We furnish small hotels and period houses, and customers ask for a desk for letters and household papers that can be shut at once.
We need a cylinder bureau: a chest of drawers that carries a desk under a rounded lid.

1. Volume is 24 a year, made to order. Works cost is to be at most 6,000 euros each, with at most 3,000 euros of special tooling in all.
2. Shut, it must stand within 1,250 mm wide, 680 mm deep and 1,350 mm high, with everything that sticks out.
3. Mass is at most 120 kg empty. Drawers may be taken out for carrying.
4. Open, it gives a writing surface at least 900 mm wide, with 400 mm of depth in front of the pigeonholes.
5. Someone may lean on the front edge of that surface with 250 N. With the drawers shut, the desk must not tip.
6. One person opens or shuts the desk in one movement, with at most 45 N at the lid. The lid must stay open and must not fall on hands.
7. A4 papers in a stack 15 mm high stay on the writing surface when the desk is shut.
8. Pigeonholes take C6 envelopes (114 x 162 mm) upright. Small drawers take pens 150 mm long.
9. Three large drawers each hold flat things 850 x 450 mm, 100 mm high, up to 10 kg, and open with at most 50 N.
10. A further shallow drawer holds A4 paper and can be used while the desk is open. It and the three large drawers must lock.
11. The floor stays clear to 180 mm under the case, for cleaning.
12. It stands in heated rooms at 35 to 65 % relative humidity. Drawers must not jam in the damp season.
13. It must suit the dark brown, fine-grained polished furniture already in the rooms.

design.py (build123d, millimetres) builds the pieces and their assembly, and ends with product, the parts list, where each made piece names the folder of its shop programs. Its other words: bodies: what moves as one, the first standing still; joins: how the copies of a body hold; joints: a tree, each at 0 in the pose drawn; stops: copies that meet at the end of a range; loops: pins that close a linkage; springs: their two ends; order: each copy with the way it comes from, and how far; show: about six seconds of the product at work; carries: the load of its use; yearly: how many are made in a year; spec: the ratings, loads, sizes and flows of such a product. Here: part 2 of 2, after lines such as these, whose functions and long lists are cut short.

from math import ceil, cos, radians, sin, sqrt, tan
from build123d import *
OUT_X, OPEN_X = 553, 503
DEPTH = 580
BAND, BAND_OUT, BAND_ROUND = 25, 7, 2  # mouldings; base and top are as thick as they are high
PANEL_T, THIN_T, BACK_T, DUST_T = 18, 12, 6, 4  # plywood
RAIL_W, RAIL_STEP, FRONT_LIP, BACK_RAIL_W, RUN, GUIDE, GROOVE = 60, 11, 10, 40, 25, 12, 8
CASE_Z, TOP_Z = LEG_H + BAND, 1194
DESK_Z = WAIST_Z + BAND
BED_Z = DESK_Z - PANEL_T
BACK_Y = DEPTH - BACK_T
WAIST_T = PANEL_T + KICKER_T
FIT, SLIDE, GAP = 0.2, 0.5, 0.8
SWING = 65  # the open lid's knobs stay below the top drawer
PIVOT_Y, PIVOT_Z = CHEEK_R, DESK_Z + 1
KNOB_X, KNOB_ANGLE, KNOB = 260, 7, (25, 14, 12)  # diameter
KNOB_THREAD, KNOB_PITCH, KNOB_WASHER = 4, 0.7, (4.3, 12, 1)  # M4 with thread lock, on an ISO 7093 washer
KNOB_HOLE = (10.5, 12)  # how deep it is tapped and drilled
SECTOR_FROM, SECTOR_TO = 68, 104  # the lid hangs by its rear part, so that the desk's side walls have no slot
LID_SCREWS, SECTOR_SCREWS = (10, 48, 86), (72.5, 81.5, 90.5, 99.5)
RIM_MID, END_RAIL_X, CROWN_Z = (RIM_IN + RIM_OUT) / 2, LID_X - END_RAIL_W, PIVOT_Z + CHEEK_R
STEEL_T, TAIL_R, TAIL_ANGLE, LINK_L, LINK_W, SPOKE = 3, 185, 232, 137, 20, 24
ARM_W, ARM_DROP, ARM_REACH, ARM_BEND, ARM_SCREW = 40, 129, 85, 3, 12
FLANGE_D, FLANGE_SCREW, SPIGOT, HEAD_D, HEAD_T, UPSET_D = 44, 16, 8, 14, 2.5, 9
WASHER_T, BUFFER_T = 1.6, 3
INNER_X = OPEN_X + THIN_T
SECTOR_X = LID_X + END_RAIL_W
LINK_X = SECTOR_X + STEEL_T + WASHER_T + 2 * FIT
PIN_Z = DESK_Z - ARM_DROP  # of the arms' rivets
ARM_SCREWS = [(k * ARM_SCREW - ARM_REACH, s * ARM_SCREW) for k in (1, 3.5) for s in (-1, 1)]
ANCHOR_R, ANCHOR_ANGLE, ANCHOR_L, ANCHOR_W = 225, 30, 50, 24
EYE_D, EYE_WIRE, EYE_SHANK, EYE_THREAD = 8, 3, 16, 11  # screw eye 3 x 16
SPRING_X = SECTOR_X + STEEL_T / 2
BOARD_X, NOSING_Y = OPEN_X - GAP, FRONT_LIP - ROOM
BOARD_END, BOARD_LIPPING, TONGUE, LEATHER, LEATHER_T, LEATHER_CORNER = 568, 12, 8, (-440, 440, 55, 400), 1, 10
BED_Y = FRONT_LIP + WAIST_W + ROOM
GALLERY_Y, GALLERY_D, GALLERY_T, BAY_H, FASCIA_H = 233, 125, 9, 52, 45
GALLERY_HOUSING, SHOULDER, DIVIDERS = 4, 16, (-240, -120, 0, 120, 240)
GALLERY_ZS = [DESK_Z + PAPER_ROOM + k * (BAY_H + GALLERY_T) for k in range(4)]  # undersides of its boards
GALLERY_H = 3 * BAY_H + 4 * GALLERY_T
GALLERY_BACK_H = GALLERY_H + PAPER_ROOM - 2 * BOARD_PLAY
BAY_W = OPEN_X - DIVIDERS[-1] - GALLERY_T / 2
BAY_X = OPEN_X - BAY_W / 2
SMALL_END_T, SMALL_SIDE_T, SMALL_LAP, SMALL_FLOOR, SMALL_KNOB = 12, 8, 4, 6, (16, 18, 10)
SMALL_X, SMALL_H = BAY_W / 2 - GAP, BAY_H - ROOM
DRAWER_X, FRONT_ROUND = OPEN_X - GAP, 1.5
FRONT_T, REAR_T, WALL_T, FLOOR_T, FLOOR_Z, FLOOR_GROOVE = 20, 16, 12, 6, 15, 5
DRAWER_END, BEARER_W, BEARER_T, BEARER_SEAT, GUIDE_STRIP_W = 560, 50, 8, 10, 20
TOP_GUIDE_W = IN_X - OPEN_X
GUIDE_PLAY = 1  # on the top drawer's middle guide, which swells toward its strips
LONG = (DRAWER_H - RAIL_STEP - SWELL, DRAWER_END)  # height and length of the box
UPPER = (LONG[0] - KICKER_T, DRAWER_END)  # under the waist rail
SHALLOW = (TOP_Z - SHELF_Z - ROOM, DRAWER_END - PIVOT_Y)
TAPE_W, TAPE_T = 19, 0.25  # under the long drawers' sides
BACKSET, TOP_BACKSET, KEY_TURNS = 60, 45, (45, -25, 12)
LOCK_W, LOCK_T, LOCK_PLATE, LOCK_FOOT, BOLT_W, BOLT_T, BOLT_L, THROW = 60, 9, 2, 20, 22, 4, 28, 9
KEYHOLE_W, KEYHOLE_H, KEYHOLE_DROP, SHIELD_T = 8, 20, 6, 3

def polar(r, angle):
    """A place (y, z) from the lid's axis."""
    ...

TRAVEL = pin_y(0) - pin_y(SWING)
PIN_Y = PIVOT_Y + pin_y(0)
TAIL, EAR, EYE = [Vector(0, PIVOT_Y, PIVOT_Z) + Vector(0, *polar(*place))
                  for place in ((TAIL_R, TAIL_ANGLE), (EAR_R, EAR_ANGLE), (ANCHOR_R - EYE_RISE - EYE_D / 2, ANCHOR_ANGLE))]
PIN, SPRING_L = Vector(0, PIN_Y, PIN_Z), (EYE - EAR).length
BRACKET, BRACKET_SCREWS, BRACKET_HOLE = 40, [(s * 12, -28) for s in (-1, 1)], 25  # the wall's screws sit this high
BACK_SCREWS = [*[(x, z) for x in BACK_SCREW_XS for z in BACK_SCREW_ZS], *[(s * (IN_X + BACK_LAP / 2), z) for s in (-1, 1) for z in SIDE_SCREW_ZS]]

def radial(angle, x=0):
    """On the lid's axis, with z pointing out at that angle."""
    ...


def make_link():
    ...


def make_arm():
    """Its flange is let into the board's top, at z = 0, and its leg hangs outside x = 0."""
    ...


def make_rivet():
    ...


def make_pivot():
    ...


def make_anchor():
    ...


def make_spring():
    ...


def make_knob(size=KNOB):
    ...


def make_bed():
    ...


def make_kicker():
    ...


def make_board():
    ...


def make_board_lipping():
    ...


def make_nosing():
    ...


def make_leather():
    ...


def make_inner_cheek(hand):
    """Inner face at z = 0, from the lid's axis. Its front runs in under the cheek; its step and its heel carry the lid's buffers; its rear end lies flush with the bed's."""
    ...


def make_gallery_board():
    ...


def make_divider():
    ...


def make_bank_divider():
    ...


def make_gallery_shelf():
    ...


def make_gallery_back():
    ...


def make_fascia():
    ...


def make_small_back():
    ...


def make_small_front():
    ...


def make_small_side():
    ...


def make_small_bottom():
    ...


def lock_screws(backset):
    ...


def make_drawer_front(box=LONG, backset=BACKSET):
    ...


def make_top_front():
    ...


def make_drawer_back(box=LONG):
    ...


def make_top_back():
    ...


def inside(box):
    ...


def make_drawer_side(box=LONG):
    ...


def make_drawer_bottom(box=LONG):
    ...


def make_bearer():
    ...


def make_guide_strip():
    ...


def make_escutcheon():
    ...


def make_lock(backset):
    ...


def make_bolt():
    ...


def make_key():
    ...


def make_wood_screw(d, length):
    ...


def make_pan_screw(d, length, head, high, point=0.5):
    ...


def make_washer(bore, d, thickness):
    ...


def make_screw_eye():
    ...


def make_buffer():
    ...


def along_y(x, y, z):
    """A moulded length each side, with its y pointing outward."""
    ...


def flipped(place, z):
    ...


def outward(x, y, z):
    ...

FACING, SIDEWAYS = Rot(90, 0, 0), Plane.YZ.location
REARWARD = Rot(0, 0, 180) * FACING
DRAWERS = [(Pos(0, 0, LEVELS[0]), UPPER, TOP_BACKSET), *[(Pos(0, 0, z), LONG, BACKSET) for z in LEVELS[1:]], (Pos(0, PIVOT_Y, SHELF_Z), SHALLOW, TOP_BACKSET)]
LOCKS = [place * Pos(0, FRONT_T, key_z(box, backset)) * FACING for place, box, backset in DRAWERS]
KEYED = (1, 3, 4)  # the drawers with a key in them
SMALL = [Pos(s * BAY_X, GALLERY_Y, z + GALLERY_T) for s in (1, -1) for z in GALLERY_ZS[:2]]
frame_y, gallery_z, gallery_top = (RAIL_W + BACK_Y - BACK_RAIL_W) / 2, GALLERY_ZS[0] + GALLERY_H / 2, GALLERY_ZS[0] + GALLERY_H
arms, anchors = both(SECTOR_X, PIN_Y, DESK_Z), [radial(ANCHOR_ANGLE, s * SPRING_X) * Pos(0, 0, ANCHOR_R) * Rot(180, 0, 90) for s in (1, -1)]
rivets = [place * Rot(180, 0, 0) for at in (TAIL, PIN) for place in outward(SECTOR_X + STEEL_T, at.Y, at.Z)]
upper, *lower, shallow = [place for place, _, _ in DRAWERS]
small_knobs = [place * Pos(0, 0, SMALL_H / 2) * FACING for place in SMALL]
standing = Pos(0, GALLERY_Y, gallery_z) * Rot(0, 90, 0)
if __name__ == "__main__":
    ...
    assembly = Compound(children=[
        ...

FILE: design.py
        *[radial(a, s * (SECTOR_X + STEEL_T)) * Pos(0, 0, RIM_MID) * Rot(0, 90 * s, 0) * make_pan_screw(3.5, 38, 6.6, 2.9, 2.8)
          for s in (1, -1) for a in SECTOR_SCREWS],  # Sector screw

        *[Plane(TAIL + (x, 0, 0), PIN - TAIL, (1, 0, 0)).location * make_link() for x in (LINK_X, -LINK_X - STEEL_T)],  # Link
        *[place * make_rivet() for place in rivets],  # Rivet
        *[place * Pos(0, 0, -FIT - WASHER_T) * make_washer(8.4, 16, WASHER_T) for place in rivets],  # Washer
        *[place * make_arm() for place in arms],  # Arm
        *[place * Pos(p) * make_wood_screw(3.5, 15) for place in arms for p in ARM_SCREWS],  # Arm screw
        *[place * make_anchor() for place in anchors],  # Anchor
        *[place * make_screw_eye() for place in anchors],  # Screw eye
        *[Plane(EAR + (s * SPRING_X, 0, 0), (1, 0, 0), EYE - EAR).location * make_spring() for s in (1, -1)],  # Spring
        *[place * make_pivot() for place in outward(INNER_X, PIVOT_Y, PIVOT_Z)],  # Pivot
        *[place * Pos(0, s * FLANGE_SCREW, STEEL_T) * make_wood_screw(3, 12) for place in outward(INNER_X, PIVOT_Y, PIVOT_Z) for s in (-1, 1)],  # Pivot screw
        *[radial(a, s * (OPEN_X + THIN_T / 2)) * Pos(0, t * BUFFER_T, RIM_MID) * Rot(-90 * t, 0, 0) * make_buffer()
          for s in (1, -1) for a, t in ((SECTOR_FROM, -1), (SECTOR_TO + SWING, 1))],  # Buffer
        Pos(0, 0, BED_Z) * make_bed(),  # Bed-1
        *[place * make_kicker() for place in along_y(OPEN_X - RUN / 2, (BED_Y + BACK_Y) / 2, BED_Z - WAIST_T)],  # Kicker
        Pos(0, 0, DESK_Z) * make_board(),  # Writing board-1
        *[Pos(x, 0, DESK_Z) * make_board_lipping() for x in (0, BOARD_LIPPING - 2 * BOARD_X)],  # Board lipping
        Pos(0, 0, DESK_Z) * make_nosing(),  # Nosing-1
        Pos(0, 0, DESK_Z - LEATHER_T) * make_leather(),  # Leather-1
        Pos(OPEN_X, PIVOT_Y, PIVOT_Z) * SIDEWAYS * make_inner_cheek(1),  # Right inner cheek-1
        Pos(-OPEN_X, PIVOT_Y, PIVOT_Z) * SIDEWAYS * make_inner_cheek(-1),  # Left inner cheek-1
        *[place * make_gallery_board() for place in flipped(Pos(0, GALLERY_Y, GALLERY_T - GALLERY_H / 2), gallery_z)],  # Gallery board
        *[Pos(x + GALLERY_T / 2, 0) * standing * make_divider() for x in DIVIDERS[1:-1]],  # Divider
        *[place * make_bank_divider() for place in flipped(Pos(OPEN_X - BAY_W, GALLERY_Y) * Rot(0, 90, 0), gallery_z)],  # Bank divider
        *[Pos(s * BAY_X, GALLERY_Y, z + GALLERY_T) * make_gallery_shelf() for s in (1, -1) for z in GALLERY_ZS[1:3]],  # Gallery shelf
        Pos(0, GALLERY_Y + GALLERY_D, gallery_top - GALLERY_BACK_H / 2) * REARWARD * make_gallery_back(),  # Gallery back-1
        Pos(0, GALLERY_Y, gallery_top + FASCIA_H / 2) * REARWARD * make_fascia(),  # Fascia-1
        *[place * Pos(0, SMALL_END_T) * FACING * make_small_front() for place in SMALL],  # Small front
        *[place * Pos(0, GALLERY_D - SMALL_END_T) * REARWARD * make_small_back() for place in SMALL],  # Small back
        *[place * side * make_small_side() for place in SMALL for side in outward(SMALL_X - SMALL_SIDE_T, GALLERY_D / 2, 0)],  # Small side
        *[place * Pos(0, GALLERY_D / 2, SMALL_FLOOR) * make_small_bottom() for place in SMALL],  # Small bottom

        *[place * make_knob(SMALL_KNOB) for place in small_knobs],  # Small knob
        *[place * Pos(0, 0, -SMALL_END_T) * Rot(180, 0, 0) * make_pan_screw(4, 20, 8, 3.1) for place in small_knobs],  # Small knob screw
        upper * Pos(0, FRONT_T) * FACING * make_drawer_front(UPPER, TOP_BACKSET),  # Upper drawer front-1
        upper * Pos(0, UPPER[1] - REAR_T) * REARWARD * make_drawer_back(UPPER),  # Upper drawer back-1
        *[upper * side * make_drawer_side(UPPER) for side in outward(DRAWER_X - WALL_T, FRONT_T + inside(UPPER) / 2, 0)],  # Upper drawer side
        *[place * Pos(0, FRONT_T) * FACING * make_drawer_front() for place in lower],  # Drawer front
        *[place * Pos(0, LONG[1] - REAR_T) * REARWARD * make_drawer_back() for place in lower],  # Drawer back
        *[place * side * make_drawer_side() for place in lower for side in outward(DRAWER_X - WALL_T, FRONT_T + inside(LONG) / 2, 0)],  # Drawer side
        *[place * Pos(0, FRONT_T + inside(LONG) / 2, FLOOR_Z) * make_drawer_bottom() for place in (upper, *lower)],  # Drawer bottom
        *[place * Pos(0, FRONT_T + inside(LONG) / 2, FLOOR_Z) * Rot(180, 0, 90) * make_bearer() for place in (upper, *lower)],  # Bearer
        shallow * Pos(0, FRONT_T) * FACING * make_top_front(),  # Top drawer front-1
        shallow * Pos(0, SHALLOW[1] - REAR_T) * REARWARD * make_top_back(),  # Top drawer back-1
        *[shallow * side * make_drawer_side(SHALLOW) for side in outward(DRAWER_X - WALL_T, FRONT_T + inside(SHALLOW) / 2, 0)],  # Top drawer side
        shallow * Pos(0, FRONT_T + inside(SHALLOW) / 2, FLOOR_Z) * make_drawer_bottom(SHALLOW),  # Top drawer bottom-1
        *[shallow * place * make_guide_strip() for place in along_y((TOP_GUIDE_W + GUIDE_PLAY + GUIDE_STRIP_W) / 2, FRONT_T + inside(SHALLOW) / 2, FLOOR_Z - GUIDE)],  # Guide strip
        *[place * Pos(0, -KEYHOLE_DROP, FRONT_T) * make_escutcheon() for place in LOCKS],  # Escutcheon
        *[place * make_lock(BACKSET) for place in LOCKS[1:3]],  # Lock
        *[place * Pos(0, BACKSET) * make_bolt() for place in LOCKS[1:3]],  # Bolt
        *[place * make_lock(TOP_BACKSET) for place in LOCKS[::3]],  # Top lock
        *[place * Pos(0, TOP_BACKSET) * make_bolt() for place in LOCKS[::3]],  # Top bolt
        *[place * Pos(*p, -LOCK_PLATE) * Rot(180, 0, 0) * make_wood_screw(3, 16) for place, (_, _, backset) in zip(LOCKS, DRAWERS) for p in lock_screws(backset)],  # Lock screw
        *[LOCKS[k - 1] * Rot(0, 0, turn) * make_key() for k, turn in zip(KEYED, KEY_TURNS)],  # Key
    ])


# ---- Joins, motion and order of assembly

def each(name, *numbers):
    return [f"{name}-{k}" for k in numbers]


def glue(copy, *others):
    return [[copy, other, "glue"] for other in others]


def put(copies, way=None, travel=60, **more):
    return {"put": copies, **({"from": way, "travel": travel} if way else {}), **more}


def group(name, *steps):
    return {"group": name, "steps": list(steps)}


RIGHT, LEFT, REAR, FRONT, ABOVE, BELOW = (1, 0, 0), (-1, 0, 0), (0, 1, 0), (0, -1, 0), (0, 0, 1), (0, 0, -1)
HANDS = ((1, "Right", RIGHT), (2, "Left", LEFT))

# Plywood in walnut is bought walnut-faced; its edges lie under a lipping, moulding or cheek, or out of sight.
MADE = {
    ("plywood", "walnut"): ["Right side", "Left side", "Top", "Lid", "Writing board", "Right inner cheek", "Left inner cheek", "Gallery back"],
    ("plywood", "plywood"): ["Base", "Dust panel", "Shelf", "Back", "Bed", "Small bottom", "Drawer bottom", "Top drawer bottom"],
    ("walnut", "walnut"): ["Corner strip", "Cheek", "Upper strip", "Leg", "Front moulding", "Side moulding", "Top moulding", "Waist return", "Drawer rail",
                           "Bottom rail", "Lid lipping", "End rail", "Sector block", "Nosing", "Board lipping", "Gallery board", "Divider", "Bank divider",
                           "Gallery shelf", "Fascia", "Small front", "Upper drawer front", "Drawer front", "Top drawer front"],
    ("beech", "beech"): ["Waist rail", "Runner", "Bottom runner", "Kicker", "Top guide", "Guide strip", "Bearer", "Anchor"],
    ("pine", "pine"): ["Back rail"],
    ("cherry", "cherry"): ["Upper drawer back", "Upper drawer side", "Drawer back", "Drawer side", "Top drawer back", "Top drawer side"],
    ("maple", "maple"): ["Small back", "Small side", "Escutcheon"],
    ("mild steel S235", "zinc steel"): ["Sector", "Link", "Arm"],
    ("mild steel S235", "blackened steel"): ["Wall bracket"],
    ("spring steel", "spring steel"): ["Spring"],
    ("brass C360", "brass"): ["Knob", "Small knob", "Pivot"],
    ("brass C260", "brass"): ["Rivet"],
    ("leather", "dark green leather"): ["Leather"],
}
pieces = {name: {"folder": name.lower().replace(" ", "_"), "material": material, "finish": finish} for (material, finish), names in MADE.items() for name in names}
pieces["Rivet"]["set"] = True
for name in ("Knob", "Small knob"):
    pieces[name]["threads"] = [{"male": False, "d": KNOB_THREAD, "pitch": KNOB_PITCH, "from": [0, 0, 0], "to": [0, 0, KNOB_HOLE[0]]}]
for case, bolt, backset in (("Lock", "Bolt", BACKSET), ("Top lock", "Top bolt", TOP_BACKSET)):
    unit = {"bought": f"lever drawer lock {LOCK_W} wide, backset {backset}, throw {THROW}", "material": "mild steel", "finish": "blackened steel"}
    pieces |= {case: {**unit, "grams": 120}, bolt: {**unit, "grams": 19}}
pieces |= {name: {"bought": size} for name, size in (
    ("Back screw", "WOOD 3x25"), ("Lid screw", "WOOD 3.5x40"), ("Pivot screw", "WOOD 3x12"), ("Arm screw", "WOOD 3.5x15"), ("Lock screw", "WOOD 3x16"),
    ("Bracket screw", "WOOD 3.5x15"),
    ("Sector screw", "TAPPING 3.5x38"), ("Knob screw", "ISO7045 M4x25"), ("Small knob screw", "ISO7045 M4x20"), ("Washer", "ISO7089 M8"), ("Buffer", "FOOT 10x3"))}
pieces["Dowel"] = {"bought": "wood dowel 8 x 30, beech, plain", "material": "beech", "finish": "beech", "grams": 1.06}
pieces["Slide tape"] = {"bought": f"self-adhesive slide tape, polyethylene, {TAPE_W} x {TAPE_T}", "material": "polyethylene HDPE", "finish": "white plastic", "grams": 2.3}
pieces["Knob washer"] = {"bought": "large or penny washer ISO7093 M4, 12 x 1, zinc steel", "material": "mild steel", "finish": "zinc steel", "grams": 0.77}
pieces["Screw eye"] = {"bought": "screw eye 3 x 16, eye 8, wood thread, zinc plated steel", "material": "zinc steel", "finish": "zinc steel", "grams": 2.72,
                       "threads": [{"male": True, "d": EYE_WIRE, "pitch": -1.35, "from": [0, 0, -EYE_THREAD], "to": [0, 0, 0]}]}
pieces["Key"] = {"bought": "furniture key, 5 mm shank, ring bow", "material": "mild steel", "finish": "nickel plated", "grams": 13}

bodies = {
    "case": ["Base-1"],
    "lid": ["Lid-1", "Lid lipping-1", *each("Lid screw", *range(1, 7)), *each("Sector screw", *range(1, 9)),
            *[c for name in ("End rail", "Knob", "Knob washer", "Knob screw", "Sector block", "Sector", "Rivet", "Washer") for c in each(name, 1, 2)]],
    "board": ["Writing board-1", "Nosing-1", "Leather-1", *each("Board lipping", 1, 2), *each("Arm", 1, 2), *each("Arm screw", *range(1, 9)),
              *each("Rivet", 3, 4), *each("Washer", 3, 4)],
}
joints = [  # with the springs, the lid stays where it is let go over most of its way; near the top its weight takes it on to the buffers
    {"name": "lid", "type": "hinge", "on": "case", "moves": "lid", "at": [0, PIVOT_Y, PIVOT_Z], "axis": LEFT, "range": [0, SWING]},
    {"name": "board", "type": "slide", "on": "case", "moves": "board", "at": [0, PIN_Y, BED_Z], "axis": FRONT, "range": [0, TRAVEL]},
]
stops = [{"joint": "lid", "at": 0, "between": ["Sector block-1", "Buffer-1"]}, {"joint": "lid", "at": SWING, "between": ["Sector block-1", "Buffer-2"]}]
joins = [
    *glue("Base-1", *each("Leg", 1, 2, 3, 4), *each("Dowel", *range(1, 7)), "Bottom rail-1", *each("Bottom runner", 1, 2), "Front moulding-1", *each("Side moulding", 1, 2)),
    *glue("Top-1", *each("Dowel", *range(7, 13)), "Front moulding-2", *each("Top moulding", 1, 2)),
    *glue("Shelf-1", *each("Top guide", 1, 2, 3)), *glue("Bed-1", *each("Kicker", 1, 2)), *glue("Lid-1", "Lid lipping-1", *each("End rail", 1, 2)),
    *glue("Writing board-1", "Nosing-1", "Leather-1", *each("Board lipping", 1, 2)), *glue("Gallery board-2", "Fascia-1"),
    *[join for board in each("Gallery board", 1, 2) for join in glue(board, *each("Divider", 1, 2, 3), *each("Bank divider", 1, 2), "Gallery back-1")],
]
loops, springs, sides, inner_cheeks, linkages, drawers, small_drawers = [], [], [], [], [], [], []

for k, hand, out in HANDS:
    side, cheek, link, x = f"{hand} side-1", f"{hand} inner cheek-1", f"{hand.lower()} link", out[0] * (LINK_X + STEEL_T / 2)
    shelves = each("Gallery shelf", 2 * k - 1, 2 * k)
    bodies[link] = [f"Link-{k}"]
    joints.append({"name": link, "type": "hinge", "on": "lid", "moves": link, "at": [x, TAIL.Y, TAIL.Z], "axis": RIGHT})
    loops.append({"between": [link, "board"], "at": [x, PIN_Y, PIN_Z], "axis": RIGHT})
    springs.append({"copy": f"Spring-{k}", "from": ["lid", EAR + (out[0] * SPRING_X, 0, 0)], "to": ["case", EYE + (out[0] * SPRING_X, 0, 0)]})
    joins += glue(side, f"Corner strip-{k}", f"Cheek-{k}", f"Upper strip-{k}", f"Side moulding-{k + 2}", "Base-1", "Top-1", "Shelf-1", *each("Runner", k, k + 2),
                  "Waist rail-1", *each("Drawer rail", 1, 2), *each("Back rail", 1, 2), *each("Leg", 2 * k - 1, 2 * k),
                  *[f"Dowel-{3 * k - j + level}" for j in range(3) for level in (0, 6)])
    joins += glue(cheek, "Bed-1", f"Anchor-{k}", *each("Gallery board", 1, 2), *shelves, *each("Buffer", 2 * k - 1, 2 * k))  # the buffers are self-adhesive
    joins += [*glue(f"Bank divider-{k}", *shelves), *glue(f"End rail-{k}", f"Sector block-{k}")]
    joins += [[f"Rivet-{k}", f"Sector-{k}", "stake"], [f"Rivet-{k + 2}", f"Arm-{k}", "stake"]]
    for tape, runner, rail in ((k, f"Runner-{k}", "Drawer rail-1"), (k + 2, f"Runner-{k + 2}", "Drawer rail-2"), (k + 4, f"Bottom runner-{k}", "Bottom rail-1")):
        joins += glue(f"Slide tape-{tape}", runner, rail)  # the tape is self-adhesive
    joins += glue(f"Waist return-{k}", f"Cheek-{k}", f"Side moulding-{k + 2}") + glue(f"Corner strip-{k}", f"Leg-{2 * k - 1}", "Waist rail-1", *each("Drawer rail", 1, 2))
    sides.append(group(f"{hand} side", put([side]), put([f"Cheek-{k}"], FRONT), put(each("Corner strip", k) + each("Upper strip", k), FRONT)))
    inner_cheeks += [put([cheek], out), put([f"Pivot-{k}"], out), put(each("Pivot screw", 2 * k - 1, 2 * k), out),
                     put([f"Anchor-{k}"], out), put([f"Screw eye-{k}"], (0, *polar(-1, ANCHOR_ANGLE)), 20)]
    inward = (-out[0], 0, 0)
    linkages += [group(f"{hand} linkage", put([f"Link-{k}"]), put(each("Rivet", k, k + 2), out, 20), put(each("Washer", k, k + 2), inward, 20),
                       put([f"Sector-{k}", f"Arm-{k}"], inward, 20)),
                 put([f"@{hand} linkage"], out, 2 * ARM_REACH), put(each("Sector screw", *range(4 * k - 3, 4 * k + 1)), out), put([f"Spring-{k}"], out)]

# A drawer slides with its bolt down.
for k, (place, box, backset) in enumerate(DRAWERS, 1):
    kind, n = (("Upper drawer", 1), ("Drawer", 1), ("Drawer", 2), ("Top drawer", 1))[k - 1]
    lock, bolt = (f"Lock-{n}", f"Bolt-{n}") if backset == BACKSET else (f"Top lock-{1 + k // 4}", f"Top bolt-{1 + k // 4}")
    name, at, screws = f"drawer {k}", LOCKS[k - 1].position, each("Lock screw", *range(4 * k - 3, 4 * k + 1))
    front, back, walls = f"{kind} front-{n}", f"{kind} back-{n}", each(f"{kind} side", 2 * n - 1, 2 * n)
    floor = ["Top drawer bottom-1", *each("Guide strip", 1, 2)] if box == SHALLOW else [f"Drawer bottom-{k}", f"Bearer-{k}"]
    bodies[name], bodies[f"bolt {k}"] = [front, back, *floor, *walls, f"Escutcheon-{k}", lock, *screws], [bolt]
    joints += [{"name": name, "type": "slide", "on": "case", "moves": name, "at": at, "axis": FRONT, "range": [0, box[1]], "comes_out": True},
               {"name": f"bolt {k}", "type": "slide", "on": name, "moves": f"bolt {k}", "at": at, "axis": ABOVE, "range": [0, THROW], "holds_by": [lock, bolt]}]
    stops.append({"joint": name, "at": 0, "between": [front, ("Waist rail-1", "Drawer rail-1", "Drawer rail-2", "Shelf-1")[k - 1]]})
    joins += glue(front, *walls, f"Escutcheon-{k}") + glue(back, *walls) + glue(*floor) + (glue(floor[1], front, back) if box != SHALLOW else [])
    drawers += [group(name, put([front]), put([f"Escutcheon-{k}"], FRONT), put([lock, bolt], REAR), put(screws, REAR),
                      *[put([copy], REAR) for copy in (*floor, back)], put(walls[:1], RIGHT), put(walls[1:], LEFT)), put([f"@{name}"], FRONT, DEPTH)]

# Any key fits any lock, comes out bit down, and throws the bolt in one turn. Here key and bolt are separate joints
for n, (k, turn) in enumerate(zip(KEYED, KEY_TURNS), 1):
    at = LOCKS[k - 1].position
    bodies[f"key {k}"] = [f"Key-{n}"]
    joints.append({"name": f"key {k}", "type": "hinge", "on": f"drawer {k}", "moves": f"key {k}", "at": at, "axis": FRONT})
    drawers.append(put([f"Key-{n}"], FRONT, turn={"at": at, "axis": FRONT, "angle": -turn}))

for k, place in enumerate(SMALL, 1):
    name, walls = f"small drawer {k}", each("Small side", 2 * k - 1, 2 * k)
    front, back, bottom, knob, screw = [f"Small {piece}-{k}" for piece in ("front", "back", "bottom", "knob", "knob screw")]
    bodies[name] = [front, back, bottom, knob, screw, *walls]
    joints.append({"name": name, "type": "slide", "on": "case", "moves": name, "at": place.position, "axis": FRONT, "range": [0, GALLERY_D], "comes_out": True, "after": {"lid": SWING}})
    stops.append({"joint": name, "at": 0, "between": [back, "Gallery back-1"]})
    joins += glue(front, *walls) + glue(back, *walls)
    small_drawers += [group(name, put([front]), put([screw], REAR), put([knob], FRONT), put([bottom], REAR), put([back], REAR),
                            put(walls[:1], RIGHT), put(walls[1:], LEFT)), put([f"@{name}"], FRONT, 200)]

carcase = group(
    "carcase", sides[1], put(["@Left side"]),
    put(["Waist rail-1", *each("Drawer rail", 1, 2), *each("Back rail", 1, 2), "Shelf-1"], RIGHT),
    put(each("Runner", 2, 4), RIGHT, 80), put(each("Dust panel", 1, 2), RIGHT, 2 * OUT_X), put(each("Runner", 1, 3), RIGHT, 80),
    sides[0], put(["@Right side"], RIGHT),
    put(each("Top guide", 1, 2, 3), ABOVE, 120), put(each("Dowel", *range(7, 13)), ABOVE), put(["Top-1"], ABOVE))
gallery = group(
    "gallery", put(["Gallery board-1"]), put(each("Divider", 1, 2, 3) + each("Bank divider", 1, 2), ABOVE), put(["Gallery board-2"], ABOVE),
    put(each("Gallery shelf", 1, 2), RIGHT), put(each("Gallery shelf", 3, 4), LEFT), put(["Gallery back-1"], REAR), put(["Fascia-1"], ABOVE),
    *inner_cheeks, put(each("Buffer", 1, 2, 3, 4), ABOVE))
lid = group(
    "lid", put(["Lid-1"]), put(["Lid lipping-1"], BELOW), put(each("End rail", 1, 2), BELOW), put(["Sector block-1"], RIGHT), put(["Sector block-2"], LEFT),
    *[put(each("Lid screw", j, j + 3), (0, *polar(-1, a))) for j, a in enumerate(LID_SCREWS, 1)],
    *[put(each(name, 1, 2), (0, *polar(-1, KNOB_ANGLE))) for name in ("Knob washer", "Knob screw")], put(each("Knob", 1, 2), (0, *polar(1, KNOB_ANGLE))))
desk = group("desk", put(["Bed-1"]), put(each("Kicker", 1, 2), BELOW), gallery, put(["@gallery"], ABOVE), *small_drawers, lid, put(["@lid"], ABOVE, 300), *linkages)
board = group("board", put(["Writing board-1"]), put(["Board lipping-1"], RIGHT), put(["Board lipping-2"], LEFT), put(["Nosing-1"], FRONT), put(["Leather-1"], ABOVE))

product = {
    "name": "Cylinder bureau desk",
    "yearly": 24,
    "pieces": pieces,
    "bodies": bodies,
    "joins": joins,
    "joints": joints,
    "loops": loops,
    "stops": stops,
    "springs": springs,
    "order": [
        put(["Base-1"]), put(each("Leg", 1, 2, 3, 4), BELOW, 200), put(each("Dowel", *range(1, 7)), ABOVE),
        put(["Bottom rail-1"], ABOVE), put(each("Bottom runner", 1, 2), ABOVE),
        carcase, put(["@carcase"], ABOVE, 200),
        put(each("Front moulding", 1, 2) + each("Waist return", 1, 2), FRONT),
        put([*each("Side moulding", 1, 3), "Top moulding-1"], RIGHT), put([*each("Side moulding", 2, 4), "Top moulding-2"], LEFT),
        desk, put(["@desk"], REAR, DEPTH + 50), board, put(["@board"], FRONT, DEPTH), put(each("Arm screw", *range(1, 9)), ABOVE, 20),
        put(["Back-1"], REAR), put(each("Back screw", *range(1, len(BACK_SCREWS) + 1)), REAR), put(each("Slide tape", *range(1, 7)), ABOVE), *drawers,
        put(["Wall bracket-1"], ABOVE), put(each("Bracket screw", 1, 2), ABOVE),
    ],
    "show": [
        {"move": {"lid": SWING}, "seconds": 1.6}, {"move": {"small drawer 2": 90, "small drawer 3": 60, "drawer 4": 150}, "seconds": 0.7},
        {"move": {"small drawer 2": 0, "small drawer 3": 0, "drawer 4": 0}, "seconds": 0.6}, {"move": {"lid": 0}, "seconds": 1.3},
        {"move": {"drawer 1": 220, "drawer 3": 340}, "seconds": 0.9}, {"move": {"drawer 1": 0, "drawer 3": 0}, "seconds": 0.8},
        {"move": {"key 1": 360, "bolt 1": THROW}, "seconds": 0.6},
    ],
    "carries": [{"on": ["Writing board-1"], "newtons": 250}, *[{"on": [bottom], "newtons": 100} for bottom in each("Drawer bottom", 1, 2, 3)]],
    "spec": {"size": [2 * (OUT_X + BAND_OUT), None, TOP_Z + BAND + BRACKET], "work": [{"drive": "lid", "by": "hand", "out": "board", "travel": 200}]},
}
